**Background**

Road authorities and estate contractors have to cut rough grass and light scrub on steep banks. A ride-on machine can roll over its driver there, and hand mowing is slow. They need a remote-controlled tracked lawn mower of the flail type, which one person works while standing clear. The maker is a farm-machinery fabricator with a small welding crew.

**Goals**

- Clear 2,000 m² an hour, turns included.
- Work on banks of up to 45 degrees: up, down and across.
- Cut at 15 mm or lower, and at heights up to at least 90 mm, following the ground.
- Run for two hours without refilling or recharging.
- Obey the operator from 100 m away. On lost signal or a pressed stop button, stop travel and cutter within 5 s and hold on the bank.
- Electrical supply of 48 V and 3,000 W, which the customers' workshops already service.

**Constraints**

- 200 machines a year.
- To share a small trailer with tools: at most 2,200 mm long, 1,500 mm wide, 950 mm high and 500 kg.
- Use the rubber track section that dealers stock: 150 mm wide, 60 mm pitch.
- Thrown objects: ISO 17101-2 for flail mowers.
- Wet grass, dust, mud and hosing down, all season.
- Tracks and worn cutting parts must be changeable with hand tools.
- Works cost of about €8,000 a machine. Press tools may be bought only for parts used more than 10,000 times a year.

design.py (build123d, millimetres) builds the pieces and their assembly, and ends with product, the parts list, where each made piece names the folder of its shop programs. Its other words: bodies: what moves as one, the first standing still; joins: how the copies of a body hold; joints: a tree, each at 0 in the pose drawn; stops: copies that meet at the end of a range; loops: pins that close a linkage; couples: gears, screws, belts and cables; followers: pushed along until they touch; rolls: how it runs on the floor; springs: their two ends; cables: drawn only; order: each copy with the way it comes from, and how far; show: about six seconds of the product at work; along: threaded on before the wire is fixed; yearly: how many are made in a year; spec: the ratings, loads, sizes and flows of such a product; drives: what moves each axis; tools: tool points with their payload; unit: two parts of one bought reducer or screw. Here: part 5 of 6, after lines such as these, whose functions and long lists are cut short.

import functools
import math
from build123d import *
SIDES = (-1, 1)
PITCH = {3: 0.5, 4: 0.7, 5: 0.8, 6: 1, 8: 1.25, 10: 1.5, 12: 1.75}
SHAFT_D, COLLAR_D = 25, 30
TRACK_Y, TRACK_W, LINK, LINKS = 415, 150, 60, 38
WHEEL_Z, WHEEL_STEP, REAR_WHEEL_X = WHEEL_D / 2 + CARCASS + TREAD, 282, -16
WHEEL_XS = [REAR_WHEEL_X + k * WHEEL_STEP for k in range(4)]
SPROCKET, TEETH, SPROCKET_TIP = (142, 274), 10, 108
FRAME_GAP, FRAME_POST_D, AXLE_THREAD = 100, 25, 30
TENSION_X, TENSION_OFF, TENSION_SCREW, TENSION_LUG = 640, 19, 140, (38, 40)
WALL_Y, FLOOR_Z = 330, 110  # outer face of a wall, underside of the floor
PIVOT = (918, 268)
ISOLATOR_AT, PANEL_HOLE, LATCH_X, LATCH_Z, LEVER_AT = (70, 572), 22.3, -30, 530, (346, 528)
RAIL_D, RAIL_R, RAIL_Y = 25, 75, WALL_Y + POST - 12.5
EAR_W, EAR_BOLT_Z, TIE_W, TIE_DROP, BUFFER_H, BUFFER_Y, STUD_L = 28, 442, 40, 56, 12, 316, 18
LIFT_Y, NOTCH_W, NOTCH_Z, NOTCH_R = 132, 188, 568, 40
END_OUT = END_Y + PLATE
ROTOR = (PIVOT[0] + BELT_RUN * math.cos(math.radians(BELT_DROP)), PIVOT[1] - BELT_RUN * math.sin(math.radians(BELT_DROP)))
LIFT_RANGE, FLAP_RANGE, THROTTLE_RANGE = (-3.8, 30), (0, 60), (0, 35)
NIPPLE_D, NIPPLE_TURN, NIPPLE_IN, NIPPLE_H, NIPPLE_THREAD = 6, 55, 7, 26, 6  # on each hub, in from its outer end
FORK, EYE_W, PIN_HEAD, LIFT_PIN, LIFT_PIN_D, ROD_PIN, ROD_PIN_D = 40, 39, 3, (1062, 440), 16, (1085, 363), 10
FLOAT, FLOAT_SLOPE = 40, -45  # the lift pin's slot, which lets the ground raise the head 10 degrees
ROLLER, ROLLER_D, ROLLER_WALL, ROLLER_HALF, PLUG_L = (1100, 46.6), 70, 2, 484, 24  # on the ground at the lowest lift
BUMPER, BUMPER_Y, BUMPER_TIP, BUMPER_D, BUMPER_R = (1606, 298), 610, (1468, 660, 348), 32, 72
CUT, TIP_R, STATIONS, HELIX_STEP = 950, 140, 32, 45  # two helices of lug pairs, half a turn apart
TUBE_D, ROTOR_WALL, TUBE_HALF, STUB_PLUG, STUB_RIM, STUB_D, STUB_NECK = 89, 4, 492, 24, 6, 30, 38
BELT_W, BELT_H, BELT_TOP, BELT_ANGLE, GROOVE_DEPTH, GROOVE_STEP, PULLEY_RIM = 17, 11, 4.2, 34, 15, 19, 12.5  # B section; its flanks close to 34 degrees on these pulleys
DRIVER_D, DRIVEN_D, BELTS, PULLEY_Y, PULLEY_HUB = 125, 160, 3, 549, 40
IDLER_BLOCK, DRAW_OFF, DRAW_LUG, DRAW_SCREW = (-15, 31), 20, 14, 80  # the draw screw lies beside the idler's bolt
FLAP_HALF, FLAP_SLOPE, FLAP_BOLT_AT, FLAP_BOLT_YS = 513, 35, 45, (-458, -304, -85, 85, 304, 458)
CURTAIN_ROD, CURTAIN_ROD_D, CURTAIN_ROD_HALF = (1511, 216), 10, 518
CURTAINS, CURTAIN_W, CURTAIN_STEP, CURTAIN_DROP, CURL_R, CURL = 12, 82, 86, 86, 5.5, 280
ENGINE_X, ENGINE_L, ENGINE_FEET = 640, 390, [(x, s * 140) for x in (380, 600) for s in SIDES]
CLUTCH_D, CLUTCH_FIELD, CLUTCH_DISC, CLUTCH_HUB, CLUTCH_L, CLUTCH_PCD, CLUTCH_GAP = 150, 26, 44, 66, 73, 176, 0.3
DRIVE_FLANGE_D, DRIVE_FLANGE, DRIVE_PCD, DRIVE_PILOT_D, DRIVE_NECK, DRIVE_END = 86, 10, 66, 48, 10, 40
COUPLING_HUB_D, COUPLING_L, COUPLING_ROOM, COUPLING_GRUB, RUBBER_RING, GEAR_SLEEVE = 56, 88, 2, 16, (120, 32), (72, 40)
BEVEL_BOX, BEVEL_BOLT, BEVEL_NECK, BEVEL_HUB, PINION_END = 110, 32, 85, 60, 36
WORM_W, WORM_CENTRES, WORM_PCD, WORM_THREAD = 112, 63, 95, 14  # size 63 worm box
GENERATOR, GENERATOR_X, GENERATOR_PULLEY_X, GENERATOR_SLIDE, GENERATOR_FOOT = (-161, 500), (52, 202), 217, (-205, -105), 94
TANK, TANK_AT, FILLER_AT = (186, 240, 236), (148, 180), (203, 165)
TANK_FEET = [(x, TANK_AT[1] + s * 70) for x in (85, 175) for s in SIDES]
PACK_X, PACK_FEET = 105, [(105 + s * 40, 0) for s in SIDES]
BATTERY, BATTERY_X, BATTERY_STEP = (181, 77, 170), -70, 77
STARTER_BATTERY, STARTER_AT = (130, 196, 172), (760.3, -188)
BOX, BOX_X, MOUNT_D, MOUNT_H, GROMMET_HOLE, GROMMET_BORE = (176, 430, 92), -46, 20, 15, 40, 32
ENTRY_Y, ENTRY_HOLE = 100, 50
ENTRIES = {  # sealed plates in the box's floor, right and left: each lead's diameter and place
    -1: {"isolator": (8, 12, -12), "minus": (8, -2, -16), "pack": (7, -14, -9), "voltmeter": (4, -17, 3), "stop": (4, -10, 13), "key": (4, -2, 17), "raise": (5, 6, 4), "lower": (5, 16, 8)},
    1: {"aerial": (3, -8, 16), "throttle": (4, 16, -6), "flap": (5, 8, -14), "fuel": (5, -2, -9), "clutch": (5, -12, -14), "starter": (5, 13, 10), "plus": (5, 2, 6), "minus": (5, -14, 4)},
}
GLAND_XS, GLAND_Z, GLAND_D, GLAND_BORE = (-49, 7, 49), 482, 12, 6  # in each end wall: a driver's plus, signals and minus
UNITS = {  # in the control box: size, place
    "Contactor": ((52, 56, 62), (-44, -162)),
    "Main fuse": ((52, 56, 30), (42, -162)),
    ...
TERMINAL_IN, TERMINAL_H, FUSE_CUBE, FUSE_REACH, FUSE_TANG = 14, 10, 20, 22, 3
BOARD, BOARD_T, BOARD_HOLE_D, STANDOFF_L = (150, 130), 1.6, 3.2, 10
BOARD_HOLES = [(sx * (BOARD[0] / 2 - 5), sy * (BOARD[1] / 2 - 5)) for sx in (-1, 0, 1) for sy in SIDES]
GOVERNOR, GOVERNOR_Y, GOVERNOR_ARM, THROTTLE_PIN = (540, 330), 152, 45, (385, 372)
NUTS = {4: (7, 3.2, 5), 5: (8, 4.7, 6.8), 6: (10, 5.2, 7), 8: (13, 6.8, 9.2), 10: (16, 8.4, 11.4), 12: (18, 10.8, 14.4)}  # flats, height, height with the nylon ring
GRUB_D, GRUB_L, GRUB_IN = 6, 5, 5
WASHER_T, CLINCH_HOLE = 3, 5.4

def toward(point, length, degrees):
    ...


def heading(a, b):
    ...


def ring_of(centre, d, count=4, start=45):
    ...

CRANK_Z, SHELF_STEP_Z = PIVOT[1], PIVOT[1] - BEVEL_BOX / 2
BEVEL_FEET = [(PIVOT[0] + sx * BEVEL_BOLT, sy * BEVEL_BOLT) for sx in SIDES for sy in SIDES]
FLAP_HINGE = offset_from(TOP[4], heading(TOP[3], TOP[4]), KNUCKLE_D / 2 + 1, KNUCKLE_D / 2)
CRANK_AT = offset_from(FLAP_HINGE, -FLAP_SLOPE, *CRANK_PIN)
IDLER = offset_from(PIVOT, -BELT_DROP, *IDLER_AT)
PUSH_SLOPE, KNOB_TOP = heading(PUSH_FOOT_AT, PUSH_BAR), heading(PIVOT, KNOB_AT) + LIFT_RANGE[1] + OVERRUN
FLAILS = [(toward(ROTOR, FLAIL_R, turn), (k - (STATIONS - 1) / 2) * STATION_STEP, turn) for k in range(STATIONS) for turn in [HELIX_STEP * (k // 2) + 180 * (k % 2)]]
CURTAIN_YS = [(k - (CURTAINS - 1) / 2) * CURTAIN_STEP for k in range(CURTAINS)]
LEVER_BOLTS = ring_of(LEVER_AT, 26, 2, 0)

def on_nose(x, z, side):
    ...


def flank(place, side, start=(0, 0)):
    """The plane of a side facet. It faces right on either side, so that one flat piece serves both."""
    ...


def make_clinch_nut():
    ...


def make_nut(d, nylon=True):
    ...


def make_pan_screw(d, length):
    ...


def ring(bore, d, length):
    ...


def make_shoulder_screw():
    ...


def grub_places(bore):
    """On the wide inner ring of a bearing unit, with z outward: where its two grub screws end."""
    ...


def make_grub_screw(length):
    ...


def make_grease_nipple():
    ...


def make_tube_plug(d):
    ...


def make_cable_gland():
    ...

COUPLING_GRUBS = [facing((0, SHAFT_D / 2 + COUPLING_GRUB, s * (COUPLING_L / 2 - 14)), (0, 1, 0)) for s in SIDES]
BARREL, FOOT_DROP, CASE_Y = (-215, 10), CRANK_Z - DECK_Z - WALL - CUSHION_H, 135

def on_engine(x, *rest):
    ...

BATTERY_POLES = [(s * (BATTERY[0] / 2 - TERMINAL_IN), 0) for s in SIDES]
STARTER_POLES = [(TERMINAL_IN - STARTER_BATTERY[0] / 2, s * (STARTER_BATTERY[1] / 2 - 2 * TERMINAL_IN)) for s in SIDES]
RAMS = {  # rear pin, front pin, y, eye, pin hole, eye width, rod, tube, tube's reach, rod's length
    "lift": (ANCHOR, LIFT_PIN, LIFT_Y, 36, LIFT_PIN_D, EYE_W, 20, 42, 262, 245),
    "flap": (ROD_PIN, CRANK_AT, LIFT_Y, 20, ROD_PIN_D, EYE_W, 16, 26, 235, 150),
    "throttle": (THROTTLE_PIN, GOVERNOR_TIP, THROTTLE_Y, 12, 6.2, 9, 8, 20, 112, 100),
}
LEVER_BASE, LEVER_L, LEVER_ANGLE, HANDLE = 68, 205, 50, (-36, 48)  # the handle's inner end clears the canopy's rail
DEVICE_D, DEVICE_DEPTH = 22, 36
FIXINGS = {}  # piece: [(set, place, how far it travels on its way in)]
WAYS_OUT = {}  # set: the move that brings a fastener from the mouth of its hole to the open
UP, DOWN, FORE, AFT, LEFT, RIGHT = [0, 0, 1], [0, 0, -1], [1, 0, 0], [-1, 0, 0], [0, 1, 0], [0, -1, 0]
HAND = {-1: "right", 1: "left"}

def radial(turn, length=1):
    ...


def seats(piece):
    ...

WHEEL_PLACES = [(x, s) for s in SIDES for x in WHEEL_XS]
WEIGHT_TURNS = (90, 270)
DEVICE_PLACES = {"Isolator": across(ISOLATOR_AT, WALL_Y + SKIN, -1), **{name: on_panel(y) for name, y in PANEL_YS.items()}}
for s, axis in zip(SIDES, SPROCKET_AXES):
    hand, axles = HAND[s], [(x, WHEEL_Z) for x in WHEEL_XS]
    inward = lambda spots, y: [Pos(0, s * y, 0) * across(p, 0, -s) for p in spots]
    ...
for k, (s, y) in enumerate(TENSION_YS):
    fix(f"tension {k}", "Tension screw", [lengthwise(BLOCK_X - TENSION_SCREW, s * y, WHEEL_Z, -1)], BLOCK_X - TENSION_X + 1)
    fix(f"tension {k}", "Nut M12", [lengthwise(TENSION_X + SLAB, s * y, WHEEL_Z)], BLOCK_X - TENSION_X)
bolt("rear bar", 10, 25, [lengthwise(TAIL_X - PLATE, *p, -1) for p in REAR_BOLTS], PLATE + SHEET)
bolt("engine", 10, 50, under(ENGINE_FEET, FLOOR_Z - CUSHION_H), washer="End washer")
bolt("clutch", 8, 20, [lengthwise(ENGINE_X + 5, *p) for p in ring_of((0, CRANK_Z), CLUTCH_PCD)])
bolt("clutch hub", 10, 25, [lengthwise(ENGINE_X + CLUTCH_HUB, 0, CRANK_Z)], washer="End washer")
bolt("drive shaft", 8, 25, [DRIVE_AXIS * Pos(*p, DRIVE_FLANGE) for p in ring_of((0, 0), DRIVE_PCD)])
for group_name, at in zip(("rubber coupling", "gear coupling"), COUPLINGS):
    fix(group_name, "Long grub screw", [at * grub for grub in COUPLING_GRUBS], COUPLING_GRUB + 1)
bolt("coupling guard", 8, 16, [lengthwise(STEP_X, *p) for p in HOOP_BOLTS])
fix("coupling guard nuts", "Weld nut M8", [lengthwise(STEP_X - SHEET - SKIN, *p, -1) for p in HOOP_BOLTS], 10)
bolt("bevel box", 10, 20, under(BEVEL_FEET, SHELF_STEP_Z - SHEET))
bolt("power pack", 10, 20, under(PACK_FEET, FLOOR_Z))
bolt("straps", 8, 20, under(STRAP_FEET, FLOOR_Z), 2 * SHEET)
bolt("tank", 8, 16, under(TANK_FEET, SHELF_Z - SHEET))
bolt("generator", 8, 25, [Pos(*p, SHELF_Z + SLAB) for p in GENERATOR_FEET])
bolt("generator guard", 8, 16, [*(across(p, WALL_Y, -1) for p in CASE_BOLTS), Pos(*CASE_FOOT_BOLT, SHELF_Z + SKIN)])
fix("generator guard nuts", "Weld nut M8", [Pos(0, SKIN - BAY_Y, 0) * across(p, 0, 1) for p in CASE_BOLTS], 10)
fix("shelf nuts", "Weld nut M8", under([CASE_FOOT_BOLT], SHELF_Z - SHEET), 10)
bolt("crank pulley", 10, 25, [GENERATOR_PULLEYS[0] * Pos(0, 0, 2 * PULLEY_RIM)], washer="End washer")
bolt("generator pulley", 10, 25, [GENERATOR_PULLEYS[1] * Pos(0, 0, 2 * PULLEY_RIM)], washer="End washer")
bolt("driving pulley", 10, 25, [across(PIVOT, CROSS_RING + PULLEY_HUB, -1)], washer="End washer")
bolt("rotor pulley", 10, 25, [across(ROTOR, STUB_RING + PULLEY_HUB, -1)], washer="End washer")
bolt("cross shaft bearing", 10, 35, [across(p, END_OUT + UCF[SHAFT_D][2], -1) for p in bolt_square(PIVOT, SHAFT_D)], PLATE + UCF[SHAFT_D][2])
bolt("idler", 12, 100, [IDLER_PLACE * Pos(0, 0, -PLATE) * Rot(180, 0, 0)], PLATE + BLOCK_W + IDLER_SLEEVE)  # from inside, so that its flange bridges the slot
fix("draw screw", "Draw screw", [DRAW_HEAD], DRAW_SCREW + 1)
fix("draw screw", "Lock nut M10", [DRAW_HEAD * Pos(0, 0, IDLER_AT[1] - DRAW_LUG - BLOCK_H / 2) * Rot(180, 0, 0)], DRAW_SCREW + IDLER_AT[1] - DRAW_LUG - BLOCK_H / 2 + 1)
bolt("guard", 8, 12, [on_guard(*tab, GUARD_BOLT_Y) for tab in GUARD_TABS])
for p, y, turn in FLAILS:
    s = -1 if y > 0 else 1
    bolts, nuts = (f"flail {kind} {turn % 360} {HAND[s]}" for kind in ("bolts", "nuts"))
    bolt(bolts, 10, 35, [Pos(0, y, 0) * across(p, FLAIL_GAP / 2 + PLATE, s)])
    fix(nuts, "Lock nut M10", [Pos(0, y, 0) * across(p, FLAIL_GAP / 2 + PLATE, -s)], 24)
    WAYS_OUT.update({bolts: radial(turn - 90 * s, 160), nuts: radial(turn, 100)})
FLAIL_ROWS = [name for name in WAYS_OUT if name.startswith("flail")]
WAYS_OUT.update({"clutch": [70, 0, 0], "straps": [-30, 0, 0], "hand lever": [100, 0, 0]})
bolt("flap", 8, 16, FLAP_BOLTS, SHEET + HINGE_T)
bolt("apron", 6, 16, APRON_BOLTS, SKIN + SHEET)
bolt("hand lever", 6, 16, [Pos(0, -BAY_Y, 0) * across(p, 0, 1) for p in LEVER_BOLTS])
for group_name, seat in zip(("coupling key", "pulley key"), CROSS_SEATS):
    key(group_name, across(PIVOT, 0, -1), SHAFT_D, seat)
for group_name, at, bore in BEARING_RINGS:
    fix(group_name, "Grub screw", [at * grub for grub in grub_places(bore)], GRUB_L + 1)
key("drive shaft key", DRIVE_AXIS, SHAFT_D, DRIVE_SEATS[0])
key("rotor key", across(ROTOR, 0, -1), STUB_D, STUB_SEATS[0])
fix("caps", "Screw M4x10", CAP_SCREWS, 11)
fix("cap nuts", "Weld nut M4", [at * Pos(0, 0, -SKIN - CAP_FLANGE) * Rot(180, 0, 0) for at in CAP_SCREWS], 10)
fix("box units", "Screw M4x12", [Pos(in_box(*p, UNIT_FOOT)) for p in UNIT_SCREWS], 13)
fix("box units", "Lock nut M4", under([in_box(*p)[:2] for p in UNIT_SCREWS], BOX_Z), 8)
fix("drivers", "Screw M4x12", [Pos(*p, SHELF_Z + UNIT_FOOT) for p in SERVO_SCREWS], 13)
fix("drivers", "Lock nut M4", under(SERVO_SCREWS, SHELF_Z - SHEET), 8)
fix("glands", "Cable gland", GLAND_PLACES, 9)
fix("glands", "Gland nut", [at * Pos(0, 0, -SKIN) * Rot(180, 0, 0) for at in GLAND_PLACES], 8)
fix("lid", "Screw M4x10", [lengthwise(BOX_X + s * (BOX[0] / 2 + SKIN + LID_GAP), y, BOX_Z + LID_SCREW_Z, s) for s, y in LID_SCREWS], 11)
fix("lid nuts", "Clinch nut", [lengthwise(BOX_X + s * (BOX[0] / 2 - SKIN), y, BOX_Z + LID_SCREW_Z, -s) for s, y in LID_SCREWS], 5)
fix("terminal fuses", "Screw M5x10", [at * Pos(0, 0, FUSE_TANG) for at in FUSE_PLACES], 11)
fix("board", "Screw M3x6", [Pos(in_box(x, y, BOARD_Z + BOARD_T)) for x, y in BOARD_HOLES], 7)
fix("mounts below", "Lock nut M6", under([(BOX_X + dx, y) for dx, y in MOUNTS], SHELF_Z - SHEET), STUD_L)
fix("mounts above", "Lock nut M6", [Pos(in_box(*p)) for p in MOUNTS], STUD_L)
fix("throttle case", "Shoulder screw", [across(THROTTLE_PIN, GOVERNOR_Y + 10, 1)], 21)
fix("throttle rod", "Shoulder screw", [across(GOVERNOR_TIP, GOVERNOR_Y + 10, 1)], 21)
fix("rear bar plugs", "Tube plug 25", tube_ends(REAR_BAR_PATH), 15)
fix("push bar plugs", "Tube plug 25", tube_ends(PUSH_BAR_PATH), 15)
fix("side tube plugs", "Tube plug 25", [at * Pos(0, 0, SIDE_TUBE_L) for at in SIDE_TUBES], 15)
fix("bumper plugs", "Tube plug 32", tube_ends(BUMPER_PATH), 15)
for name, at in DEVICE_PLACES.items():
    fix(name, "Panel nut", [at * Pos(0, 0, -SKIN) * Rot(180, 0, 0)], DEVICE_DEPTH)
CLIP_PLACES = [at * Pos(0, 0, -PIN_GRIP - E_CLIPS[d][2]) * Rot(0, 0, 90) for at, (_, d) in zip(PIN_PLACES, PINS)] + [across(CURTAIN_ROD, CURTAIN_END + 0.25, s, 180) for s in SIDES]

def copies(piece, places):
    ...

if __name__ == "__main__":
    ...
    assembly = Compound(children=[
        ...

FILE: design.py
        *copies(make_nut(8), seats("Lock nut M8")),  # Lock nut M8
        *copies(make_nut(10), seats("Lock nut M10")),  # Lock nut M10
        *copies(make_nut(12), seats("Lock nut M12")),  # Lock nut M12
        *copies(make_nut(12, False), seats("Nut M12")),  # Nut M12
        *copies(make_clinch_nut(), seats("Clinch nut")),  # Clinch nut
        *copies(make_nut(4, False), seats("Weld nut M4")),  # Weld nut M4
        *copies(make_nut(5, False), seats("Weld nut M5")),  # Weld nut M5
        *copies(make_nut(8, False), seats("Weld nut M8")),  # Weld nut M8
        *copies(make_nut(10, False), seats("Weld nut M10")),  # Weld nut M10
        *copies(ring(DEVICE_D, 29, 6), seats("Panel nut")),  # Panel nut
        *copies(ring(13, 37, WASHER_T), seats("Axle washer")),  # Axle washer
        *copies(ring(10.5, 38, WASHER_T), seats("End washer")),  # End washer
        *copies(make_pan_screw(3, 6), seats("Screw M3x6")),  # Screw M3x6
        *copies(make_pan_screw(5, 10), seats("Screw M5x10")),  # Screw M5x10
        *copies(make_pan_screw(4, 10), seats("Screw M4x10")),  # Screw M4x10
        *copies(make_pan_screw(4, 12), seats("Screw M4x12")),  # Screw M4x12
        *copies(make_grub_screw(GRUB_L), seats("Grub screw")),  # Grub screw
        *copies(make_grub_screw(COUPLING_GRUB), seats("Long grub screw")),  # Long grub screw
        *copies(make_cable_gland(), seats("Cable gland")),  # Cable gland
        *copies(make_grease_nipple(), seats("Grease nipple")),  # Grease nipple
        *copies(ring(GLAND_D, 18, 5), seats("Gland nut")),  # Gland nut
        *copies(make_shoulder_screw(), seats("Shoulder screw")),  # Shoulder screw
        *copies(make_tube_plug(RAIL_D), seats("Tube plug 25")),  # Tube plug 25
        *copies(make_tube_plug(BUMPER_D), seats("Tube plug 32")),  # Tube plug 32
    ])


# ---------------------------------------------------------------- the product

RED, BLACK, ZINC, STEEL, RUBBER = "#d8121f paint", "#17181a paint", "zinc steel", "bright steel", "black rubber"
S235, S355, DC01, C45, IRON = "mild steel S235", "structural steel S355", "steel DC01", "steel C45", "cast iron"
MADE = [
    (S235, BLACK, ["Floor", "Wall", "Engine bearer", "Step rib", "Portal lug", "Pivot boss", "Corner post", "Post bush", "Side tube", "Middle tube", "Rear arm", "Rear foot",
                   "Frame post", "Tension lug", "Tension block", "Shelf", "Shelf rib", "Loom eye", "Battery strap", "Starter strap", "Battery fence", "Rail", "Rail ear", "Rail tie",
                   "Portal stud", "Lift stop", "Pulley cheek", "Nut bar", "Roller bracket", "Balance weight",
                   "Skid plate", "Skid runner", "Roller tube", "Roller end", "Push bar foot", "Right bumper arm", "Left bumper arm", "Right carrier", "Left carrier"]),
    (S235, RED, ["Right end plate", "Left end plate", "Rotor shell", "Head top", "Lift arm", "Arm hub", "Arm pad", "Shaft guard", "Lift lug", "Cover bracket", "Guard tab",
                 "Arm stud", "Head rib", "Flap stop", "Idler lug", "Flap", "Flap cheek", "Flap crank", "Fender gusset"]),
    (DC01, RED, ["Hood", "Nose", "Right fender", "Left fender", "Right cowl side", "Left cowl side", "Cowl back", "Cowl lap"]),
    (DC01, BLACK, ["Hood screen", "Nose screen", "Lift cover", "Guard band", "Guard face", "Apron", "Curtain plate", "Push screen", "Generator guard", "Generator shield", "Coupling guard"]),
    (S355, BLACK, ["Cross member", "Portal post", "Portal bar", "Inner track plate", "Outer track plate", "Rear bar", "Push bar", "Bumper", "Rotor tube", "Driven stub", "Free stub", "Flail lug"]),
    (C45, ZINC, ["Axle", "Trunnion", "Roller stub", "Lift pin", "Push rod pin", "Curtain rod", "Wheel spacer", "Idler spacer"]),
    (C45, "blackened steel", ["Sprocket shaft", "Sprocket hub", "Cross shaft", "Drive shaft"]),
    (IRON, BLACK, ["Road wheel", "Driving pulley", "Rotor pulley", "Generator pulley"]),
    ("alloy steel 42CrMo4", "blackened steel", ["Sprocket", "Blade"]),
    ("aluminium 5052-H32", "aluminium", ["Control box", "Box lid"]),
    ("aluminium 6061-T6", BLACK, ["Guard cap"]),
    ("foam", RUBBER, ["Battery pad", "Starter pad", "Lid gasket"]),
    ("spring steel", BLACK, ["Float spring"]),
    ("FR4", "green plastic", ["Control board"]),
]


def thread(d, start, way, depth, male=False, pitch=None):
    return {"male": male, "d": d, "pitch": pitch or PITCH[d], "from": list(start), "to": [a + b * depth for a, b in zip(start, way)]}


def bought(name, material, finish, grams, **more):
    return {"bought": name, "material": material, "finish": finish, "grams": grams, **more}


def one(*pieces):
    return [f"{piece}-1" for piece in pieces]


def each(piece, count=2):
    return [f"{piece}-{k + 1}" for k in range(count)]


def fixings(*groups):
    return [f"{piece}-{k + 1}" for piece, rows in FIXINGS.items() for k, row in enumerate(rows) if row[0] in groups]


ENGINE = "air-cooled single-cylinder diesel engine 13.2 kW (18 hp) at 3600 rpm, 12 V starter, fuel stop solenoid, oil pressure switch"
GEAR_MOTOR = "servo gear motor 48 V 1500 W 3000 rpm with encoder and spring brake, worm gearbox size 63, 1:40"
CLUTCH = "electromagnetic friction disc clutch with spring-applied brake, 12 V 50 W, 150 N m, brake 15 N m, bore 25, flanged output on its own bearing"
BEVEL_GEARS = "spiral bevel gearbox 1:1, 15 kW, shafts 25"
DYNAMO = "permanent-magnet generator 48 V 3000 W with rectifier, and a regulator that holds 55 V and limits the battery's charge to 6 A by a shunt"
CYLINDER = "hydraulic cylinder 32/20 x 130, 298 between pins when shut, eyes for 16 mm pins, 180 bar"  # its stroke is the head's range
FLAP_ACTUATOR = "in-line electric linear actuator 12 V 36 W, 1000 N, 8 mm/s, stroke 50, IP66, with adjustable end switches"  # set to 36
THROTTLE_ACTUATOR = "electric linear actuator 12 V 8 W, 100 N, 20 mm/s, stroke 30, with adjustable end switches"  # set to 27
HINGE, IDLER_UNIT, CONTROL = "weld-on continuous hinge 116 x 2 x 1000", "flat belt idler pulley 125 x 62 with sealed ball bearings, 6000 rpm", "T-handle cable control with friction brake"
BUFFER = "rubber buffer 20 x 12 M6, stud 18 mm"
BALL_BEARING = "sealed deep-groove ball bearing 6204-2RS, 20 x 47 x 14, 12.8 kN"
SPROCKET_BEARING = "four-bolt flange ball bearing UCF205, triple-lip seals, 14 kN"
CROSS_BEARING = "four-bolt flange ball bearing UCF205, single-lip seals with flingers, 14 kN, 5600 rpm"
ROTOR_BEARING = "four-bolt flange ball bearing UCF206, single-lip seals with flingers, 19.5 kN, 4700 rpm"
BOLT_SIZES = [tuple(map(int, piece[6:].split("x"))) for piece in FIXINGS if piece.startswith("Bolt M")]


def flange_bolt(d, length):
    return bought(f"hex flange bolt M{d} x {length}, class 10.9, zinc flake, with thread-locking patch, DIN 6921", "steel", ZINC, round(d * d * (length + 2.3 * d) * 0.0062, 1), threads=[thread(d, (0, 0, 0), DOWN, length, True)])


def bearing_ring(name, bore, grams):
    return bought(name, "bearing steel 100Cr6", STEEL, grams, threads=[thread(GRUB_D, at.position, -at.z_axis.direction, GRUB_L) for at in grub_places(bore)])


def coupling(name, finish, grams):
    return bought(f"{name}, bores 25", "steel", finish, grams, threads=[thread(GRUB_D, at.position, -at.z_axis.direction, COUPLING_GRUB) for at in COUPLING_GRUBS])


def battery(name, grams, size, poles):
    return bought(f"sealed lead-acid {name}, M5 terminals", "lead and ABS", "#3b3f44 plastic", grams, threads=[thread(5, (*p, size[2] + TERMINAL_H), DOWN, TERMINAL_H) for p in poles])


def device(name, finish, grams):
    return bought(name, "PA6", finish, grams, threads=[thread(DEVICE_D, (0, 0, 0), DOWN, DEVICE_DEPTH, True, 1.5)])


PIECES = {
    **{name: {"folder": name.lower().replace(" ", "_"), "material": material, "finish": finish} for material, finish, names in MADE for name in names},
    "Track": bought(f"rubber track {TRACK_W} x {LINK} x {LINKS}, with steel cords and cores", "rubber", RUBBER, 10500, flexible=True),
    "Worm box": bought(GEAR_MOTOR, "aluminium", "#3c3f43 paint", 4950, threads=[thread(8, (x, s * WORM_W / 2, z), (0, -s, 0), WORM_THREAD) for x, z in ring_of((0, 0), WORM_PCD) for s in SIDES]),
    "Track motor": bought(GEAR_MOTOR, "steel", BLACK, 8300),
    "Worm wheel": bought(GEAR_MOTOR, "steel", STEEL, 1250),
    "Engine block": bought(ENGINE, "aluminium and cast iron", "#3c3f43 paint", 36500, threads=[
        *(thread(10, (x - ENGINE_X, y, -FOOT_DROP), UP, 20) for x, y in ENGINE_FEET), *(thread(8, (0, *p), AFT, 18) for p in ring_of((0, 0), CLUTCH_PCD)),
        thread(5, on_engine(THROTTLE_PIN[0], GOVERNOR_Y, THROTTLE_PIN[1]), RIGHT, 13)]),
    "Rocker cover": bought(ENGINE, "aluminium", "aluminium", 600),
    "Decompressor": bought(ENGINE, "steel", RED, 30),
    "Air cleaner": bought(ENGINE, "steel", BLACK, 1200),
    "Silencer": bought(ENGINE, "steel", "#2b2b2b paint", 2600),
    "Crankshaft": bought(ENGINE, "steel", STEEL, 9000, threads=[thread(10, (GENERATOR_PULLEY_X + 1 - ENGINE_X, 0, 0), FORE, AXLE_THREAD), thread(10, (CLUTCH_HUB - 1, 0, 0), AFT, AXLE_THREAD)]),
    "Engine mount": bought("half of a two-piece anti-vibration mount 36 x 12 for a 22 mm hole, 175 N/mm", "rubber NBR", RUBBER, 15),
    "Mount sleeve": bought("spacer sleeve 10.5 x 14 x 31", "steel", ZINC, 16),
    "Governor lever": bought(ENGINE, "steel", ZINC, 50, threads=[thread(5, (GOVERNOR_ARM, 0, 0), DOWN, 6)]),
    "Pre-cleaner": bought("cyclone air pre-cleaner for a 48 mm riser, with band clamp", "PP", "black plastic", 350),
    "Clutch field": bought(CLUTCH, "steel", "blackened steel", 2400),
    "Clutch rotor": bought(CLUTCH, "steel", "blackened steel", 1900),
    "Clutch armature": bought(CLUTCH, "steel", "blackened steel", 1700, threads=[thread(8, (*p, CLUTCH_L), DOWN, 18) for p in ring_of((0, 0), DRIVE_PCD)]),
    "Rubber coupling": coupling("highly flexible rubber ring coupling size 8, 100 N m, 6500 rpm, takes 2 mm of offset and 4 mm of end float", "blackened steel", 1900),
    "Gear coupling": coupling("flex-rigid curved-tooth gear coupling, 300 N m, 6000 rpm, takes 1.5 degrees and 2 mm of end float", "blackened steel", 1600),
    "Bevel box": bought(BEVEL_GEARS, "aluminium", "#3c3f43 paint", 3400, threads=[thread(10, (x - PIVOT[0], y, -BEVEL_BOX / 2), UP, 22) for x, y in BEVEL_FEET]),
    "Bevel pinion": bought(BEVEL_GEARS, "steel", STEEL, 900),
    "Bevel wheel": bought(BEVEL_GEARS, "steel", STEEL, 1200),
    "Generator": bought(DYNAMO, "aluminium and steel", "#3c3f43 paint", 7000),
    "Generator shaft": bought(DYNAMO, "steel", STEEL, 2500, threads=[thread(10, (0, 0, 2 * PULLEY_RIM - 1), DOWN, AXLE_THREAD)]),
    "Generator belt": bought("cogged V-belt BX36, 17 x 11, pitch length 957", "rubber", RUBBER, 170, flexible=True),
    "Rotor belt": bought("cogged V-belt BX45, 17 x 11, pitch length 1186 +/- 2, from a matched set", "rubber", RUBBER, 220, flexible=True),
    "Idler sleeve": bought(IDLER_UNIT, "steel", STEEL, 80),
    "Idler wheel": bought(IDLER_UNIT, "steel", ZINC, 1100),
    "Fuel tank": bought("diesel tank 10 l with vented cap, tap and M8 inserts", "HDPE", "black plastic", 1500, threads=[thread(8, (x - TANK_AT[0], y - TANK_AT[1], 0), UP, 16) for x, y in TANK_FEET]),
    "Power pack": bought("hydraulic power pack 48 V 500 W, with motor relay, 100 bar relief valve, 4/3 valve with 12 V coils, flow control and load-holding valve", "steel", "#3a3d40 paint", 7500, threads=[thread(10, (x - PACK_X, y, 0), UP, 22) for x, y in PACK_FEET]),
    "Lift cylinder": bought(CYLINDER, "steel", BLACK, 1700),
    "Piston rod": bought(CYLINDER, "steel", "chrome", 850),
    "Flap actuator": bought(FLAP_ACTUATOR, "aluminium", "aluminium", 650),
    "Flap rod": bought(FLAP_ACTUATOR, "stainless steel", "chrome", 250),
    "Throttle actuator": bought(THROTTLE_ACTUATOR, "PA6", "black plastic", 90),
    "Throttle rod": bought(THROTTLE_ACTUATOR, "aluminium", "aluminium", 15),
    "Drive battery": battery("battery 12 V 20 Ah", 6200, BATTERY, BATTERY_POLES),
    "Starter battery": battery("starter battery 12 V 32 Ah", 8500, STARTER_BATTERY, STARTER_POLES),
    "Battery fuse": bought("twin battery terminal fuse 125 A and 80 A, 58 V", "copper and PA6", "red plastic", 45),
    "Battery shunt": bought("battery terminal shunt 200 A, 50 mV", "copper and PA6", "black plastic", 45),
    "Starter battery fuse": bought("battery terminal fuse 40 A, 58 V", "copper and PA6", "red plastic", 45),
    "Servo driver": bought("servo driver 48 V, 40 A rated, 80 A peak, IP65, with encoder input and brake output", "aluminium", "#23262a paint", 600),
    "Contactor": bought("dc contactor 48 V 200 A, coil 12 V 6 W", "PA6", "black plastic", 350),
    "Main fuse": bought("fuse block 58 V with fuses of 100 A and 10 A, and a minus stud", "PA6", "#c9c9c4 plastic", 150),
    "Branch fuse": bought("fuse holder 58 V with blade fuses of 20 A and 1 A, and a minus stud", "PA6", "#c9c9c4 plastic", 20),
    "Accessory fuse": bought("fuse block 12 V with blade fuses of 30 A, 20 A and 20 A, and 50 A plus and minus studs", "PA6", "#c9c9c4 plastic", 70),
    "Starter relay": bought("sealed automotive relay 12 V 40 A, make contact, coil 80 ohm", "PA6", "black plastic", 35),
    "Tilt switch": bought("damped tilt switch 12 V, opens 35 degrees nose down", "ABS", "black plastic", 25),
    "Converter": bought("dc converter 48 V to 13.8 V, 15 A", "aluminium", "aluminium", 200),
    "Receiver": bought("radio receiver 2.4 GHz, 10 channels, 5 V 0.2 W, serial output with failsafe", "ABS", "black plastic", 25),
    "Isolator": device("battery isolator switch 48 V 200 A, 22 mm hole", "black plastic", 140),
    "Voltmeter": device("voltmeter and hour meter 60 V, 22 mm hole", "black plastic", 25),
    "Emergency stop": device("emergency stop button 22 mm, 40 mm head, twist release, 2 NC, 10 A", "red plastic", 70),
    "Key switch": device("key switch 22 mm, off, on, start, 12 V 15 A", "chrome", 80),
    "Aerial": device("aerial 2.4 GHz, 22 mm hole", "black plastic", 40),
    "Panel nut": bought("panel nut M22 x 1.5", "PA6", "grey plastic", 4, threads=[thread(DEVICE_D, (0, 0, 0), UP, 6, pitch=1.5)]),
    "Lever base": bought(CONTROL, "zinc", ZINC, 220, threads=[thread(6, (x - LEVER_AT[0], 0, 0), UP, 16) for x, _ in LEVER_BOLTS]),
    "Hand lever": bought(CONTROL, "steel", ZINC, 260),
    "Latch": bought("toggle latch 85 with wire loop", "steel", ZINC, 60),
    "Catch": bought("weld-on catch for a toggle latch", "mild steel", BLACK, 13),
    "Fixed leaf": bought(HINGE, "steel", RED, 1200),
    "Moving leaf": bought(HINGE, "steel", RED, 1000),
    "Engine opening trim": bought("clip-on edge trim for 2 mm sheet, 1600 long", "rubber EPDM", "#4a4d50 rubber", 80, flexible=True),
    "Filler trim": bought("clip-on edge trim for 2 mm sheet, 590 long", "rubber EPDM", "#4a4d50 rubber", 30, flexible=True),
    "Notch trim": bought("clip-on edge trim for 2 mm sheet, 480 long", "rubber EPDM", "#4a4d50 rubber", 25, flexible=True),
    "Grommet": bought("rubber grommet 40 x 32 x 2", "rubber EPDM", RUBBER, 6),
    **{f"{hand.title()} entry plate": bought(f"round cable entry plate for a 50 mm hole, IP65, pierced for the {hand} leads", "rubber EPDM", RUBBER, 18) for hand in HAND.values()},
    "Cable gland": bought("sealing gland M12 x 1.5 for a 6 mm cable, IP68", "PA6", "black plastic", 4, threads=[thread(GLAND_D, (0, 0, 0), DOWN, 8, True, 1.5)]),
    "Gland nut": bought("lock nut M12 x 1.5 for a cable gland", "PA6", "black plastic", 1, threads=[thread(GLAND_D, (0, 0, 0), UP, 5, pitch=1.5)]),
    "Rubber mount": bought("rubber buffer mount 20 x 15 M6, two studs 18 mm", "rubber on steel studs", RUBBER, 16, threads=[thread(6, (0, 0, 0), DOWN, STUD_L, True), thread(6, (0, 0, MOUNT_H), UP, STUD_L, True)]),
    "Buffer stud": bought(BUFFER, "steel", ZINC, 9, threads=[thread(6, (0, 0, 0), DOWN, STUD_L, True)]),
    "Rubber buffer": bought(BUFFER, "rubber", RUBBER, 4),
    "Tube plug 25": bought("ribbed tube plug for 25 x 2", "rubber EPDM", RUBBER, 6),
    "Tube plug 32": bought("ribbed tube plug for 32 x 2", "rubber EPDM", RUBBER, 10),
    "Shaft bearing": bought(SPROCKET_BEARING, "cast iron", BLACK, 745),
    "Shaft bearing ring": bearing_ring(SPROCKET_BEARING, SHAFT_D, 86),
    "Cross shaft bearing": bought(CROSS_BEARING, "cast iron", BLACK, 745),
    "Cross shaft bearing ring": bearing_ring(CROSS_BEARING, SHAFT_D, 86),
    "Rotor bearing": bought(ROTOR_BEARING, "cast iron", BLACK, 960),
    "Rotor bearing ring": bearing_ring(ROTOR_BEARING, STUB_D, 140),
    "Grub screw": {"bought": f"ISO4026 M{GRUB_D}x{GRUB_L}"},
    "Long grub screw": {"bought": f"ISO4026 M{GRUB_D}x{COUPLING_GRUB}"},
    "Ball bearing outer ring": bought(BALL_BEARING, "bearing steel 100Cr6", STEEL, 78),
    "Ball bearing inner ring": bought(BALL_BEARING, "bearing steel 100Cr6", STEEL, 30),
    "Pivot bush": bought("flanged plain bush 40 x 44 x 30, flange 52, plastic, with a grease hole", "filled pa6 with solid lubricant", "dark grey plastic", 13),
    "Shim": bought("shim washer DIN 988, 40 x 50 x 1", "steel", STEEL, 6),
    "Grease nipple": bought("long cone grease nipple M6 x 1, 26 high", "steel", ZINC, 7, threads=[thread(NIPPLE_D, (0, 0, 0), DOWN, NIPPLE_THREAD, True)]),
    "Flail bush": bought("hardened spacer bush 10.2 x 15 x 9", "case-hardened steel", STEEL, 7),
    **{f"Key 8x7x{n}": bought(f"feather key 8 x 7 x {n}, round ends, DIN 6885", C45, STEEL, round(0.42 * n)) for n in (32, 70, 90)},
    **{f"Bolt M{d}x{length}": flange_bolt(d, length) for d, length in BOLT_SIZES},
    "Tension screw": {"bought": f"ISO4017 M12x{TENSION_SCREW}"},
    "Draw screw": {"bought": f"ISO4017 M10x{DRAW_SCREW}"},
    **{f"Lock nut M{d}": {"bought": f"ISO10511 M{d}"} for d in (4, 6, 8, 10, 12)},
    "Nut M12": {"bought": "ISO4032 M12"},
    **{f"Weld nut M{d}": bought(f"uncoated hexagon nut M{d} to ISO 4032, for welding on", "mild steel", "blackened steel", grams, threads=[thread(d, (0, 0, 0), UP, NUTS[d][1])]) for d, grams in ((4, 1), (5, 1), (8, 5), (10, 9))},
    "Clinch nut": {"bought": "CLINCH M4"},
    "Axle washer": bought("large washer ISO7093 M12, 37 x 3", "steel", "blackened steel", 22),
    "End washer": bought("shaft end washer 10.5 x 38 x 3", "steel", ZINC, 25),
    **{f"Screw {size}": {"bought": f"ISO7045 {size}"} for size in ("M3x6", "M4x10", "M4x12", "M5x10")},  # with thread locker, where there is no lock nut
    "Standoff": {"bought": f"STANDOFF M3x{STANDOFF_L}"},
    "Shoulder screw": bought("shoulder screw ISO 7379 6 x 10, M5, with thread-locking patch", "steel", "blackened steel", 5, threads=[thread(5, (0, 0, -10), DOWN, 9.5, True)]),
    "E-clip 12": {"bought": "DIN6799 12"},
    "E-clip 8": {"bought": "DIN6799 8"},
}

WHEELS = [f"{HAND[s]} wheel {k + 1}" for s in SIDES for k in range(len(WHEEL_XS))]
BLADE_NAMES, CURTAIN_NAMES = [f"blade {k + 1}" for k in range(2 * STATIONS)], [f"curtain {k + 1}" for k in range(CURTAINS)]


def pair(piece, k):
    """The two copies that belong to number k, counted from 0."""
    return [f"{piece}-{2 * k + 1}", f"{piece}-{2 * k + 2}"]


def ball_bearing(n):
    return [f"Ball bearing outer ring-{n}", f"Ball bearing inner ring-{n}"]


HEAD_WELDMENT = [*one("Right end plate", "Left end plate", "Rotor shell", "Head top", "Head rib", "Idler lug", "Fixed leaf"), *each("Guard tab", 3), *fixings("right end nuts", "left end nuts"),
                 *(c for piece in ("Lift arm", "Arm hub", "Arm pad", "Arm stud", "Lift lug", "Cover bracket", "Flap stop") for c in each(piece))]

BODIES = {
    "frame": [],
    **{f"{HAND[s]} sprocket": [f"{piece}-{k + 1}" for piece in ("Sprocket", "Sprocket hub", "Sprocket shaft", "Worm wheel", "Shaft bearing ring")] + fixings(f"{HAND[s]} sprocket", f"{HAND[s]} sprocket keys", f"{HAND[s]} hub grub", f"{HAND[s]} grubs") for k, s in enumerate(SIDES)},
    **{name: [f"Road wheel-{k + 1}", *pair("Ball bearing outer ring", k)] for k, name in enumerate(WHEELS)},
    "head": [*HEAD_WELDMENT, *one("Lift cover", "Shaft guard", "Guard band", "Guard face", "Push bar", "Push screen", "Bumper", "Right bumper arm", "Left bumper arm", "Idler spacer", "Idler sleeve", "Push rod pin", "E-clip 8", "Cross shaft bearing", "Right carrier", "Left carrier"),
             *(c for piece in ("Pivot bush", "Guard cap", "Skid plate", "Skid runner", "Roller stub", "Roller bracket", "Push bar foot", "Rotor bearing") for c in each(piece)),
             *each("Rotor belt", BELTS), *pair("Ball bearing inner ring", 8),
             *fixings("rotor bearings", "right skid", "left skid", "roller stubs", "roller brackets", "push bar", "bumper", "lift cover", "cross shaft bearing", "idler", "draw screw", "guard", "caps", "cap nuts", "nipples", "push bar plugs", "bumper plugs")],
    "float": ["Lift pin-2", "E-clip 12-2"],
    "rotor": [*one("Rotor tube", "Driven stub", "Free stub", "Rotor pulley"), *each("Rotor bearing ring"), *each("Balance weight", 4), *each("Flail lug", 2 * STATIONS), *each("Flail bush", STATIONS), *fixings(*FLAIL_ROWS, "rotor key", "rotor pulley", "rotor grubs")],
    **{name: [f"Blade-{k + 1}"] for k, name in enumerate(BLADE_NAMES)},
    "cross shaft": [*one("Cross shaft", "Bevel wheel", "Gear coupling", "Driving pulley", "Cross shaft bearing ring"), *fixings("coupling key", "gear coupling", "pulley key", "driving pulley", "cross shaft grubs")],
    "crankshaft": [*one("Crankshaft", "Clutch rotor", "Clutch armature", "Drive shaft", "Rubber coupling", "Bevel pinion", "Generator pulley"), *fixings("clutch hub", "drive shaft", "drive shaft key", "rubber coupling", "crank pulley")],
    "generator": ["Generator shaft-1", "Generator pulley-2", *fixings("generator pulley")],
    "idler": one("Idler wheel"),
    "roller": ["Roller tube-1", *each("Roller end"), *pair("Ball bearing outer ring", 8)],
    "flap": [*one("Flap", "Apron", "Moving leaf", "Curtain rod"), *each("Flap cheek"), *each("Flap crank"), "Push rod pin-2", *each("E-clip 8", 4)[1:], *fixings("flap", "apron")],
    **{name: [f"Curtain plate-{k + 1}"] for k, name in enumerate(CURTAIN_NAMES)},
    "throttle": ["Governor lever-1", *fixings("throttle rod")],
    "lift case": one("Lift cylinder"), "lift rod": one("Piston rod"),
    "flap case": one("Flap actuator"), "flap rod": one("Flap rod"),
    "throttle case": one("Throttle actuator"), "throttle rod": one("Throttle rod"),
    "hand lever": one("Hand lever"),
}


def welds(a, b):
    """MIG welds: one copy to several, or two rows of copies pair by pair."""
    return [[p, q, "weld"] for p, q in zip([a] * len(b) if isinstance(a, str) else a, b)]


def twice(names):
    return [name for name in names for _ in SIDES]


JOINS = [
    *welds("Floor-1", each("Wall") + each("Cross member") + each("Engine bearer") + each("Step rib") + each("Battery fence", 3)),
    *welds(each("Corner post"), each("Post bush")), *welds("Shelf-1", each("Shelf rib")), *welds("Shelf rib-2", one("Loom eye", "Pulley cheek")),
    *welds("Generator guard-1", one("Generator shield") + fixings("generator guard nuts")), *welds("Coupling guard-1", fixings("coupling guard nuts")),
    *welds(each("Portal post"), each("Portal stud")), *welds(each("Lift arm"), each("Arm stud")), *welds(each("Arm pad"), each("Arm stud")),
    *welds(twice(one("Right fender", "Left fender")), each("Fender gusset", 4)), *welds("Guard face-1", fixings("cap nuts")),
    *welds(each("Wall"), fixings("right wall nut", "left wall nut")), *welds("Shelf-1", fixings("shelf nuts")),
    *(w for hand in HAND.values() for piece, nuts in (("fender", "fender"), ("end plate", "end"), ("cowl side", "latch")) for w in welds(f"{hand.title()} {piece}-1", fixings(f"{hand} {nuts} nuts"))),
    *(w for member in each("Cross member") for w in welds(member, each("Wall") + each("Inner track plate") + each("Engine bearer"))),
    *welds("Cross member-2", each("Portal post")), *welds("Portal bar-1", each("Portal post") + each("Portal lug")),
    *(w for piece in ("Portal post", "Pivot boss", "Lift stop", "Corner post", "Side tube", "Middle tube") for w in welds(each("Wall"), each(piece))),
    *welds(each("Corner post"), each("Side tube")), *welds(each("Corner post"), each("Middle tube")),
    *welds(twice(each("Inner track plate")), each("Frame post", 4)),
    *welds([f"{plate} track plate-{k}" for k in (1, 2) for plate in ("Inner", "Outer")], each("Tension lug", 4)),
    *welds("Rear bar-1", each("Rear arm")), *welds("Rear foot-1", each("Rear arm")),
    *welds("Cowl back-1", one("Right cowl side", "Left cowl side")), *welds(one("Right cowl side", "Left cowl side"), each("Cowl lap")), *welds("Hood-1", one("Nose")),
    *welds("Rail tie-1", each("Rail") + each("Catch")), *welds(each("Rail"), each("Rail ear")), *welds(each("Rail"), each("Hood screen")),
    *welds("Rotor shell-1", one("Right end plate", "Left end plate", "Head top") + each("Lift arm")),
    *welds("Head top-1", one("Right end plate", "Left end plate", "Fixed leaf") + each("Lift arm") + each("Lift lug") + each("Cover bracket")),
    *welds(each("Lift arm"), each("Arm hub")), *welds(each("Lift arm"), each("Arm pad")),
    *welds("Right end plate-1", each("Guard tab", 3) + one("Idler lug")), *welds(one("Right end plate", "Left end plate"), each("Flap stop")), *welds("Head rib-1", one("Rotor shell", "Head top")),
    *welds("Guard band-1", one("Guard face")), *welds(each("Skid plate"), each("Skid runner")), *welds("Roller tube-1", each("Roller end")),
    *welds("Push bar-1", each("Push bar foot") + one("Push screen")), *welds("Bumper-1", one("Right bumper arm", "Left bumper arm")),
    *welds("Rotor tube-1", one("Driven stub", "Free stub") + each("Balance weight", 4) + each("Flail lug", 2 * STATIONS)), *welds("Flap-1", each("Flap cheek") + each("Flap crank")),
    *([seat, ring_, "press"] for seat, ring_ in zip(twice(each("Road wheel", 8)) + each("Roller end"), each("Ball bearing outer ring", 18))),
    *([hub, bush, "press"] for hub, bush in zip(each("Arm hub"), each("Pivot bush"))),
    *(["Control box-1", standoff, "press"] for standoff in each("Standoff", len(BOARD_HOLES)) + fixings("lid nuts")),
    *([tube, plug, "press"] for tube, plug in zip(twice(each("Rail") + one("Rear bar", "Push bar")) + each("Side tube") + twice(one("Bumper")), each("Tube plug 25", 10) + each("Tube plug 32"))),
    ["Battery strap-1", "Battery pad-1", "glue"], ["Starter strap-1", "Starter pad-1", "glue"], ["Box lid-1", "Lid gasket-1", "glue"],
    ["Air cleaner-1", "Pre-cleaner-1", "clamp"], ["Hood-1", "Engine opening trim-1", "clamp"], ["Hood-1", "Filler trim-1", "clamp"], ["Nose-1", "Notch trim-1", "clamp"],
]


def hinge_joint(name, on, spot, y=0, axis=LEFT, moves=None, **more):
    return {"name": name, "type": "hinge", "on": on, "moves": moves or name, "at": [spot[0], y, spot[1]], "axis": axis, **more}


def ram_joints(axis, on):
    rear, front, y = RAMS[axis][:3]
    way = toward((0, 0), 1, heading(rear, front))
    return [hinge_joint(f"{axis} case", on, rear, y), {"name": f"{axis} rod", "type": "slide", "on": f"{axis} case", "moves": f"{axis} rod", "at": [front[0], y, front[1]], "axis": [way[0], 0, way[1]]}]


JOINTS = [
    *(hinge_joint(f"{HAND[s]} sprocket", "frame", SPROCKET, s * TRACK_Y) for s in SIDES),
    *(hinge_joint(name, "frame", (x, WHEEL_Z), s * TRACK_Y) for name, (x, s) in zip(WHEELS, WHEEL_PLACES)),
    hinge_joint("lift", "frame", PIVOT, axis=RIGHT, moves="head", range=LIFT_RANGE),
    {"name": "float", "type": "turn-slide", "on": "head", "moves": "float", "at": [LIFT_PIN[0], LIFT_Y, LIFT_PIN[1]], "axis": radial(FLOAT_SLOPE), "about": LEFT, "range": {"slide": [0, FLOAT]},
     "after": {"lift": 12}, "holds_by": "load"},
    hinge_joint("rotor", "head", ROTOR, axis=RIGHT),
    hinge_joint("cross shaft", "head", PIVOT, -END_OUT, RIGHT),
    hinge_joint("idler", "head", IDLER, -PULLEY_Y, RIGHT),
    hinge_joint("roller", "head", ROLLER),
    hinge_joint("flap", "head", FLAP_HINGE, axis=RIGHT, range=FLAP_RANGE),
    hinge_joint("crankshaft", "frame", (ENGINE_X, CRANK_Z), axis=FORE),
    hinge_joint("generator", "frame", (GENERATOR_PULLEY_X, GENERATOR[1]), GENERATOR[0], FORE),
    hinge_joint("throttle", "frame", GOVERNOR, GOVERNOR_Y, range=THROTTLE_RANGE),
    hinge_joint("hand lever", "frame", LEVER_AT, -WALL_Y - LEVER_BASE, RIGHT, range=[0, 35], holds_by=one("Lever base", "Hand lever")),
    *ram_joints("lift", "frame"), *ram_joints("flap", "head"), *ram_joints("throttle", "frame"),
    *(hinge_joint(name, "rotor", p, y, slack=True) for name, (p, y, _) in zip(BLADE_NAMES, twice(FLAILS))),
    *(hinge_joint(name, "flap", CURTAIN_ROD, y, slack=True) for name, y in zip(CURTAIN_NAMES, CURTAIN_YS)),
]


def put(names, way=None, travel=None, **more):
    return {"put": [names] if isinstance(names, str) else names, **({"from": list(way), "travel": travel} if way else {}), **more}


def from_sides(names, travel, inward=False):
    """The first half of the copies from the right, the rest from the left; or from the middle."""
    half = len(names) // 2
    return [put(names[:half], LEFT if inward else RIGHT, travel), put(names[half:], RIGHT if inward else LEFT, travel)]


def fasten(*groups):
    """Washers, then screws, then nuts, each along its own axis; keys from the side."""
    steps = {}
    for piece, rows in FIXINGS.items():
        for k, (group, at, travel) in enumerate(rows):
            if group in groups:
                way = (at.x_axis if piece.startswith("Key") else at.z_axis).direction
                rank = 0 if "washer" in piece else 2 if "nut" in piece.lower() else 1
                steps.setdefault((rank, tuple(round(v, 5) + 0 for v in way), travel, tuple(WAYS_OUT.get(group, ()))), []).append(f"{piece}-{k + 1}")
    return [put(names, path=[[v * travel for v in way], list(out)]) if out else put(names, way, travel) for (_, way, travel, out), names in sorted(steps.items())]


def clip_on(name, place):
    return put(name, -place.x_axis.direction, 20)


def group(name, *steps, **way):
    """Built aside, then put in."""
    return [{"group": name, "steps": list(steps)}, put(f"@{name}", **way)]


def running_gear(k, s):
    hand, out, back, n = HAND[s], [0, s, 0], [0, -s, 0], k + 1
    steps = [
        put([f"Worm box-{n}", f"Track motor-{n}", f"Worm wheel-{n}"], path=[[0, -60 * s, 0], [0, 0, 500]]), *fasten(f"{hand} gear motor"),
        *group(f"{hand} shaft", put(f"Sprocket shaft-{n}"), *fasten(f"{hand} sprocket keys"), way=out, travel=260),
        *group(f"{hand} sprocket", put(f"Sprocket hub-{n}"), put(f"Sprocket-{n}", out, 30), *fasten(f"{hand} sprocket"), way=out, travel=130),
        *fasten(f"{hand} hub grub", f"tension {2 * k}"),
    ]
    for w in range(4 * k, 4 * k + 4):
        steps += group(WHEELS[w], put(f"Road wheel-{w + 1}"), put(ball_bearing(2 * w + 1), RIGHT, 30), put(f"Axle-{w + 1}", LEFT, 110), put(ball_bearing(2 * w + 2), LEFT, 30),
                       *from_sides(pair("Wheel spacer", w), 20), way=out, travel=130)
    return [
        *steps, put(f"Tension block-{2 * k + 1}", DOWN, 60), *fasten(f"{hand} inner axles"),
        put(f"Track-{n}", in_place="wound"),  # endless: laid on from the side with the front axle slid back
        *group(f"{hand} outer plate", put(f"Outer track plate-{n}"), put(f"Tension lug-{2 * n}", out, 20), put([f"Shaft bearing-{n}", f"Shaft bearing ring-{n}"], back, 40),
               *fasten(f"{hand} sprocket bearing", f"tension {2 * k + 1}"), way=out, travel=60),
        put(f"Tension block-{2 * n}", out, 30), *fasten(f"{hand} outer axles", f"{hand} grubs"),
    ]


def flank_way(place, s):
    return flank(place, s).z_dir * -s


CHASSIS_STEPS = [
    put("Floor-1"), put(each("Step rib"), [1, 0, -1], 150), put(each("Cross member") + each("Battery fence", 3), UP, 120), put(each("Engine bearer"), UP, 120),
    *from_sides(each("Wall"), 60), *from_sides(each("Pivot boss"), 20), *from_sides(each("Lift stop"), 20, inward=True), *fasten("right wall nut", "left wall nut"),
    put(each("Portal post"), UP, 60), *from_sides(each("Portal stud"), 50, inward=True), put("Portal bar-1", UP, 60), put("Portal lug-1", UP, 20), put("Portal lug-2", UP, 20),
    *from_sides(each("Corner post"), 30), *from_sides(each("Post bush"), 40), *from_sides(each("Side tube"), 40), *from_sides(each("Middle tube"), 40),
    *(step for k, s in enumerate(SIDES) for step in group(f"{HAND[s]} inner plate", put(f"Inner track plate-{k + 1}"), put(pair("Frame post", k), [0, s, 0], 20),
                                                          put(f"Tension lug-{2 * k + 1}", [0, -s, 0], 20), way=[0, s, 0], travel=60)),
    *group("rear bar", put("Rear foot-1"), put(each("Rear arm"), AFT, 20), put("Rear bar-1", AFT, 40), *fasten("rear bar plugs"), way=AFT, travel=60), *fasten("rear bar", "side tube plugs"),
]
POWER_STEPS = [
    put(each("Engine mount", 4), UP, 20), put(each("Engine mount", 8)[4:], DOWN, 20), put(each("Mount sleeve", 4), UP, 40),
    *group("engine", put(one("Engine block", "Rocker cover", "Decompressor", "Air cleaner", "Silencer", "Crankshaft", "Governor lever")), put(one("Throttle actuator", "Throttle rod"), LEFT, 30),
           *fasten("throttle case", "throttle rod"), put("Generator pulley-1", AFT, 30), *fasten("crank pulley"), path=[[0, 0, 45], [-55, 0, 0], [0, 0, 600]]), *fasten("engine"),
    put(one("Clutch field", "Clutch rotor", "Clutch armature"), path=[[70, 0, 0], [0, 0, 500]]), *fasten("clutch", "clutch hub"),
    *group("drive shaft", put("Drive shaft-1"), *fasten("drive shaft key"), way=FORE, travel=30), *fasten("drive shaft"), put("Rubber coupling-1", FORE, 45),
    put(one("Bevel box", "Bevel pinion", "Bevel wheel"), FORE, 200), *fasten("bevel box", "rubber coupling"), put("Gear coupling-1", RIGHT, 45), put("Power pack-1", UP, 550), *fasten("power pack"),
    *(put(battery, UP, 550) for battery in each("Drive battery", 4)), put("Starter battery-1", path=[[0, 0, 50], [20, 0, 0], [0, 0, 500]]),
    *(step for name in ("Battery", "Starter") for step in group(f"{name.lower()} strap", put(f"{name} strap-1"), put(f"{name} pad-1", DOWN, 20), way=UP, travel=550)), *fasten("straps"),
    put(one("Battery fuse", "Starter battery fuse", "Battery shunt"), UP, 550), *fasten("terminal fuses"),
]
SHELF_STEPS = [
    *group("shelf", put("Shelf-1"), *fasten("shelf nuts"), put(each("Shelf rib"), DOWN, 40), put(one("Loom eye", "Pulley cheek"), FORE, 20), put("Grommet-1", FORE, 20),
           put(each("Rubber mount", 4) + each("Servo driver"), UP, 20), *fasten("mounts below", "drivers"),
           *group("control box", put("Control box-1"), put(each("Standoff", len(BOARD_HOLES)), DOWN, 15), *fasten("lid nuts", "glands"), put(one("Right entry plate", "Left entry plate"), UP, 100),
                  put(one(*UNITS), UP, 100), *fasten("box units"), put("Control board-1", UP, 100), *fasten("board"), way=UP, travel=60), *fasten("mounts above"),
           *group("lid", put("Box lid-1"), put("Lid gasket-1", DOWN, 30), way=UP, travel=40), *fasten("lid"),
           put(one("Generator", "Generator shaft"), UP, 60), put(each("Nut bar"), DOWN, 40), put("Fuel tank-1", UP, 60), *fasten("generator", "tank"), put("Generator pulley-2", FORE, 30), *fasten("generator pulley"), way=UP, travel=450),
    *fasten("shelf"), put("Generator belt-1", in_place="wound"),  # endless: laid over its pulleys with the generator slid inward, which is then drawn out and bolted down
    *group("generator guard", put("Generator guard-1"), *fasten("generator guard nuts"), put("Generator shield-1", AFT, 20), way=UP, travel=420), *fasten("generator guard"),
]
ROTOR_STEPS = group(
    "rotor", put("Rotor tube-1"),
    *(put([c for k, flail in enumerate(FLAILS) if flail[2] % 360 == turn for c in pair("Flail lug", k)], radial(turn), 30) for turn in range(0, 360, HELIX_STEP)),
    put("Driven stub-1", RIGHT, 30), put("Free stub-1", LEFT, 30), *(put(pair("Balance weight", k), radial(turn), 20) for k, turn in enumerate(WEIGHT_TURNS)),
    *(step for k in range(STATIONS) for step in group(f"flail {k + 1}", put(f"Flail bush-{k + 1}"), *from_sides(pair("Blade", k)[::-1], 12), way=radial(FLAILS[k][2]), travel=40)),
    *fasten(*FLAIL_ROWS), way=DOWN, travel=300)
HEAD_STEPS = [
    *group(
        "head", put("Rotor shell-1"), put("Head rib-1", UP, 20), put("Head top-1", UP, 60),
        *group("right end plate", put("Right end plate-1"), *fasten("right end nuts"), put(each("Guard tab", 3) + one("Idler lug"), RIGHT, 20), put("Flap stop-1", LEFT, 20), way=RIGHT, travel=40),
        *group("left end plate", put("Left end plate-1"), *fasten("left end nuts"), put("Flap stop-2", RIGHT, 20), way=LEFT, travel=40),
        *(step for k, s in enumerate(SIDES) for step in group(f"{HAND[s]} lift arm", put(f"Lift arm-{k + 1}"), put([f"Arm hub-{k + 1}", f"Arm pad-{k + 1}"], [0, s, 0], 35),
                                                              put(f"Arm stud-{k + 1}", [0, -s, 0], 20), way=AFT, travel=80)),
        put("Lift lug-1", [-1, 0, 1], 40), put("Lift lug-2", [-1, 0, 1], 40), put(each("Cover bracket"), UP, 30), put(one("Fixed leaf", "Moving leaf"), UP, 30), *from_sides(each("Pivot bush"), 32), *fasten("nipples"),
        *ROTOR_STEPS, *from_sides(one("Right carrier", "Left carrier"), 100), *from_sides([f"Rotor bearing{part}-{k}" for k in (1, 2) for part in ("", " ring")], 100), *fasten("rotor bearings", "rotor grubs"),
        *(step for k, s in enumerate(SIDES) for step in group(f"{HAND[s]} skid", put(f"Skid plate-{k + 1}"), put(f"Skid runner-{k + 1}", DOWN, 20), way=[0, s, 0], travel=120)), *fasten("right skid", "left skid"),
        *group("roller", put("Roller tube-1"), *from_sides(each("Roller end"), 30), put(ball_bearing(17), RIGHT, 20), put(ball_bearing(18), LEFT, 20), *from_sides(each("Roller stub"), 20),
               *from_sides(each("Roller bracket"), 20), *fasten("roller stubs"), way=DOWN, travel=150), *fasten("roller brackets"),
        *group("bumper", put("Bumper-1"), put(one("Right bumper arm", "Left bumper arm"), AFT, 30), *fasten("bumper plugs"), way=FORE, travel=200), *fasten("bumper"),
        *group("flap", put("Flap-1"), put(each("Flap cheek") + each("Flap crank"), [-1, 0, -1], 30), put("Apron-1", FORE, 30), *fasten("apron"),
               put(each("Curtain plate", CURTAINS), DOWN, 40), put("Curtain rod-1", RIGHT, 2 * CURTAIN_ROD_HALF), clip_on("E-clip 8-3", CLIP_PLACES[4]), clip_on("E-clip 8-4", CLIP_PLACES[5]),
               way=radial(-FLAP_SLOPE), travel=200), *fasten("flap"),
        put(one("Flap actuator", "Flap rod"), radial(heading(CRANK_AT, ROD_PIN)), 300), put("Push rod pin-1", RIGHT, 64), put("Push rod pin-2", path=[[0, -64, 0], [80, 0, -80]]),
        clip_on("E-clip 8-1", CLIP_PLACES[2]), clip_on("E-clip 8-2", CLIP_PLACES[3]),
        *group("push bar", put("Push bar-1"), *from_sides(each("Push bar foot"), 20, inward=True), put("Push screen-1", radial(PUSH_SLOPE + 90), 30), *fasten("push bar plugs"), way=UP, travel=150), *fasten("push bar"),
        way=FORE, travel=300),
    put(each("Shim"), UP, 120), *from_sides(each("Trunnion"), 60), *fasten("right trunnion", "left trunnion"),
    put("Shaft guard-1", RIGHT, 200), *group("cross shaft", put("Cross shaft-1"), *fasten("coupling key"), way=RIGHT, travel=520),
    put(one("Cross shaft bearing", "Cross shaft bearing ring"), RIGHT, 100), *fasten("cross shaft bearing", "cross shaft grubs", "gear coupling", "pulley key", "rotor key"),
    *group("coupling guard", put("Coupling guard-1"), *fasten("coupling guard nuts"), path=[[0, 0, 20], [0, 23, 0], [0, 0, 300]]), *fasten("coupling guard"),
    put(one("Driving pulley", "Rotor pulley"), RIGHT, 60), *fasten("driving pulley", "rotor pulley"),
    put("Idler spacer-1", RIGHT, 20), *fasten("draw screw"), put(one("Idler sleeve", "Idler wheel"), RIGHT, 70), *fasten("idler"),
    put(each("Rotor belt", BELTS), in_place="wound"),  # endless: laid over the pulleys with the idler slid back, which is then drawn up and bolted
    *group("guard", put("Guard face-1"), *fasten("cap nuts"), put("Guard band-1", LEFT, 20), put(each("Guard cap"), RIGHT, 20), *fasten("caps"), way=RIGHT, travel=110), *fasten("guard"),
    put(one("Lift cylinder", "Piston rod"), UP, 100), put(each("Lift pin"), RIGHT, 64), clip_on("E-clip 12-1", CLIP_PLACES[0]), clip_on("E-clip 12-2", CLIP_PLACES[1]),
    put("Lift cover-1", UP, 200), *fasten("lift cover"), *from_sides(each("Float spring"), 40, inward=True),
]
COVER_STEPS = [
    *group("cowl", put("Cowl back-1"), *from_sides(one("Right cowl side", "Left cowl side"), 20), *from_sides(each("Cowl lap"), 20), *fasten("right latch nuts", "left latch nuts"), put(each("Buffer stud") + each("Rubber buffer"), UP, 20), *fasten("buffers"),
           *(step for name, at in DEVICE_PLACES.items() for step in (put(f"{name}-1", at.z_axis.direction, 40), *fasten(name))), path=[[-40, 0, 0], [0, 0, 650]]), *fasten("cowl"),
    *(step for s, hand in HAND.items() for step in group(f"{hand} fender", put(f"{hand.title()} fender-1"), *fasten(f"{hand} fender nuts"), put(pair("Fender gusset", s > 0), DOWN, 100),
                                                            way=[0, s, 0], travel=200)), *fasten("fenders"),
    *group("canopy", put("Rail tie-1"), *from_sides(each("Rail"), 30), *from_sides(each("Rail ear"), 20), put(each("Hood screen"), UP, 30), *from_sides(each("Catch"), 20), *fasten("rail plugs"),
           *group("hood", put("Hood-1"), put("Nose-1", FORE, 30),
                  put(one("Engine opening trim", "Filler trim", "Notch trim"), in_place="threaded"), way=UP, travel=200),  # pressed on along the edge
           *(put(f"Nose screen-{k + 1}", -flank_way(on_nose, s), 30) for k, s in enumerate(SIDES)), *fasten("hood"), way=UP, travel=400), *fasten("canopy"),
    *from_sides(each("Latch"), 30), *fasten("latches"),
    put(one("Lever base", "Hand lever"), RIGHT, 40), *fasten("hand lever"), put("Pre-cleaner-1", UP, 50),
]


def plumb(degrees):
    """The curtain keeps hanging as its rod is tilted."""
    return dict.fromkeys(CURTAIN_NAMES, degrees)


def cable(d, finish, *corners):
    """Straight runs between corners (x, y, z) or (x, y, z, body), with bends of 3.2 diameters' radius."""
    spots, bodies = [Vector(*c[:3]) for c in corners], [(*c, "frame")[3] for c in corners]
    ways = [(b - a).normalized() for a, b in zip(spots, spots[1:])]
    through = [(bodies[0], spots[0], ways[0])]
    for body, spot, before, after in zip(bodies[1:], spots[1:], ways, ways[1:]):
        back = 3.2 * d * math.tan(math.radians(before.get_angle(after) / 2))
        through += [(body, spot - before * back, before), (body, spot + after * back, after)][:1 + (back > 0.1)]
    return {"d": d, "finish": finish, "through": [[body, list(spot), list(way)] for body, spot, way in through + [(bodies[-1], spots[-1], ways[-1])]]}


def arch(a, b, z):
    """Up from one terminal, across at that height, and down to another."""
    return [a, (*a[:2], z), (*b[:2], z), b]


def out_of_box(terminal, high, side, lead, low):
    """Its diameter is the hole's in that entry plate."""
    _, dx, dy = ENTRIES[side][lead]
    return arch(terminal, (BOX_X + dx, side * ENTRY_Y + dy, low), high)
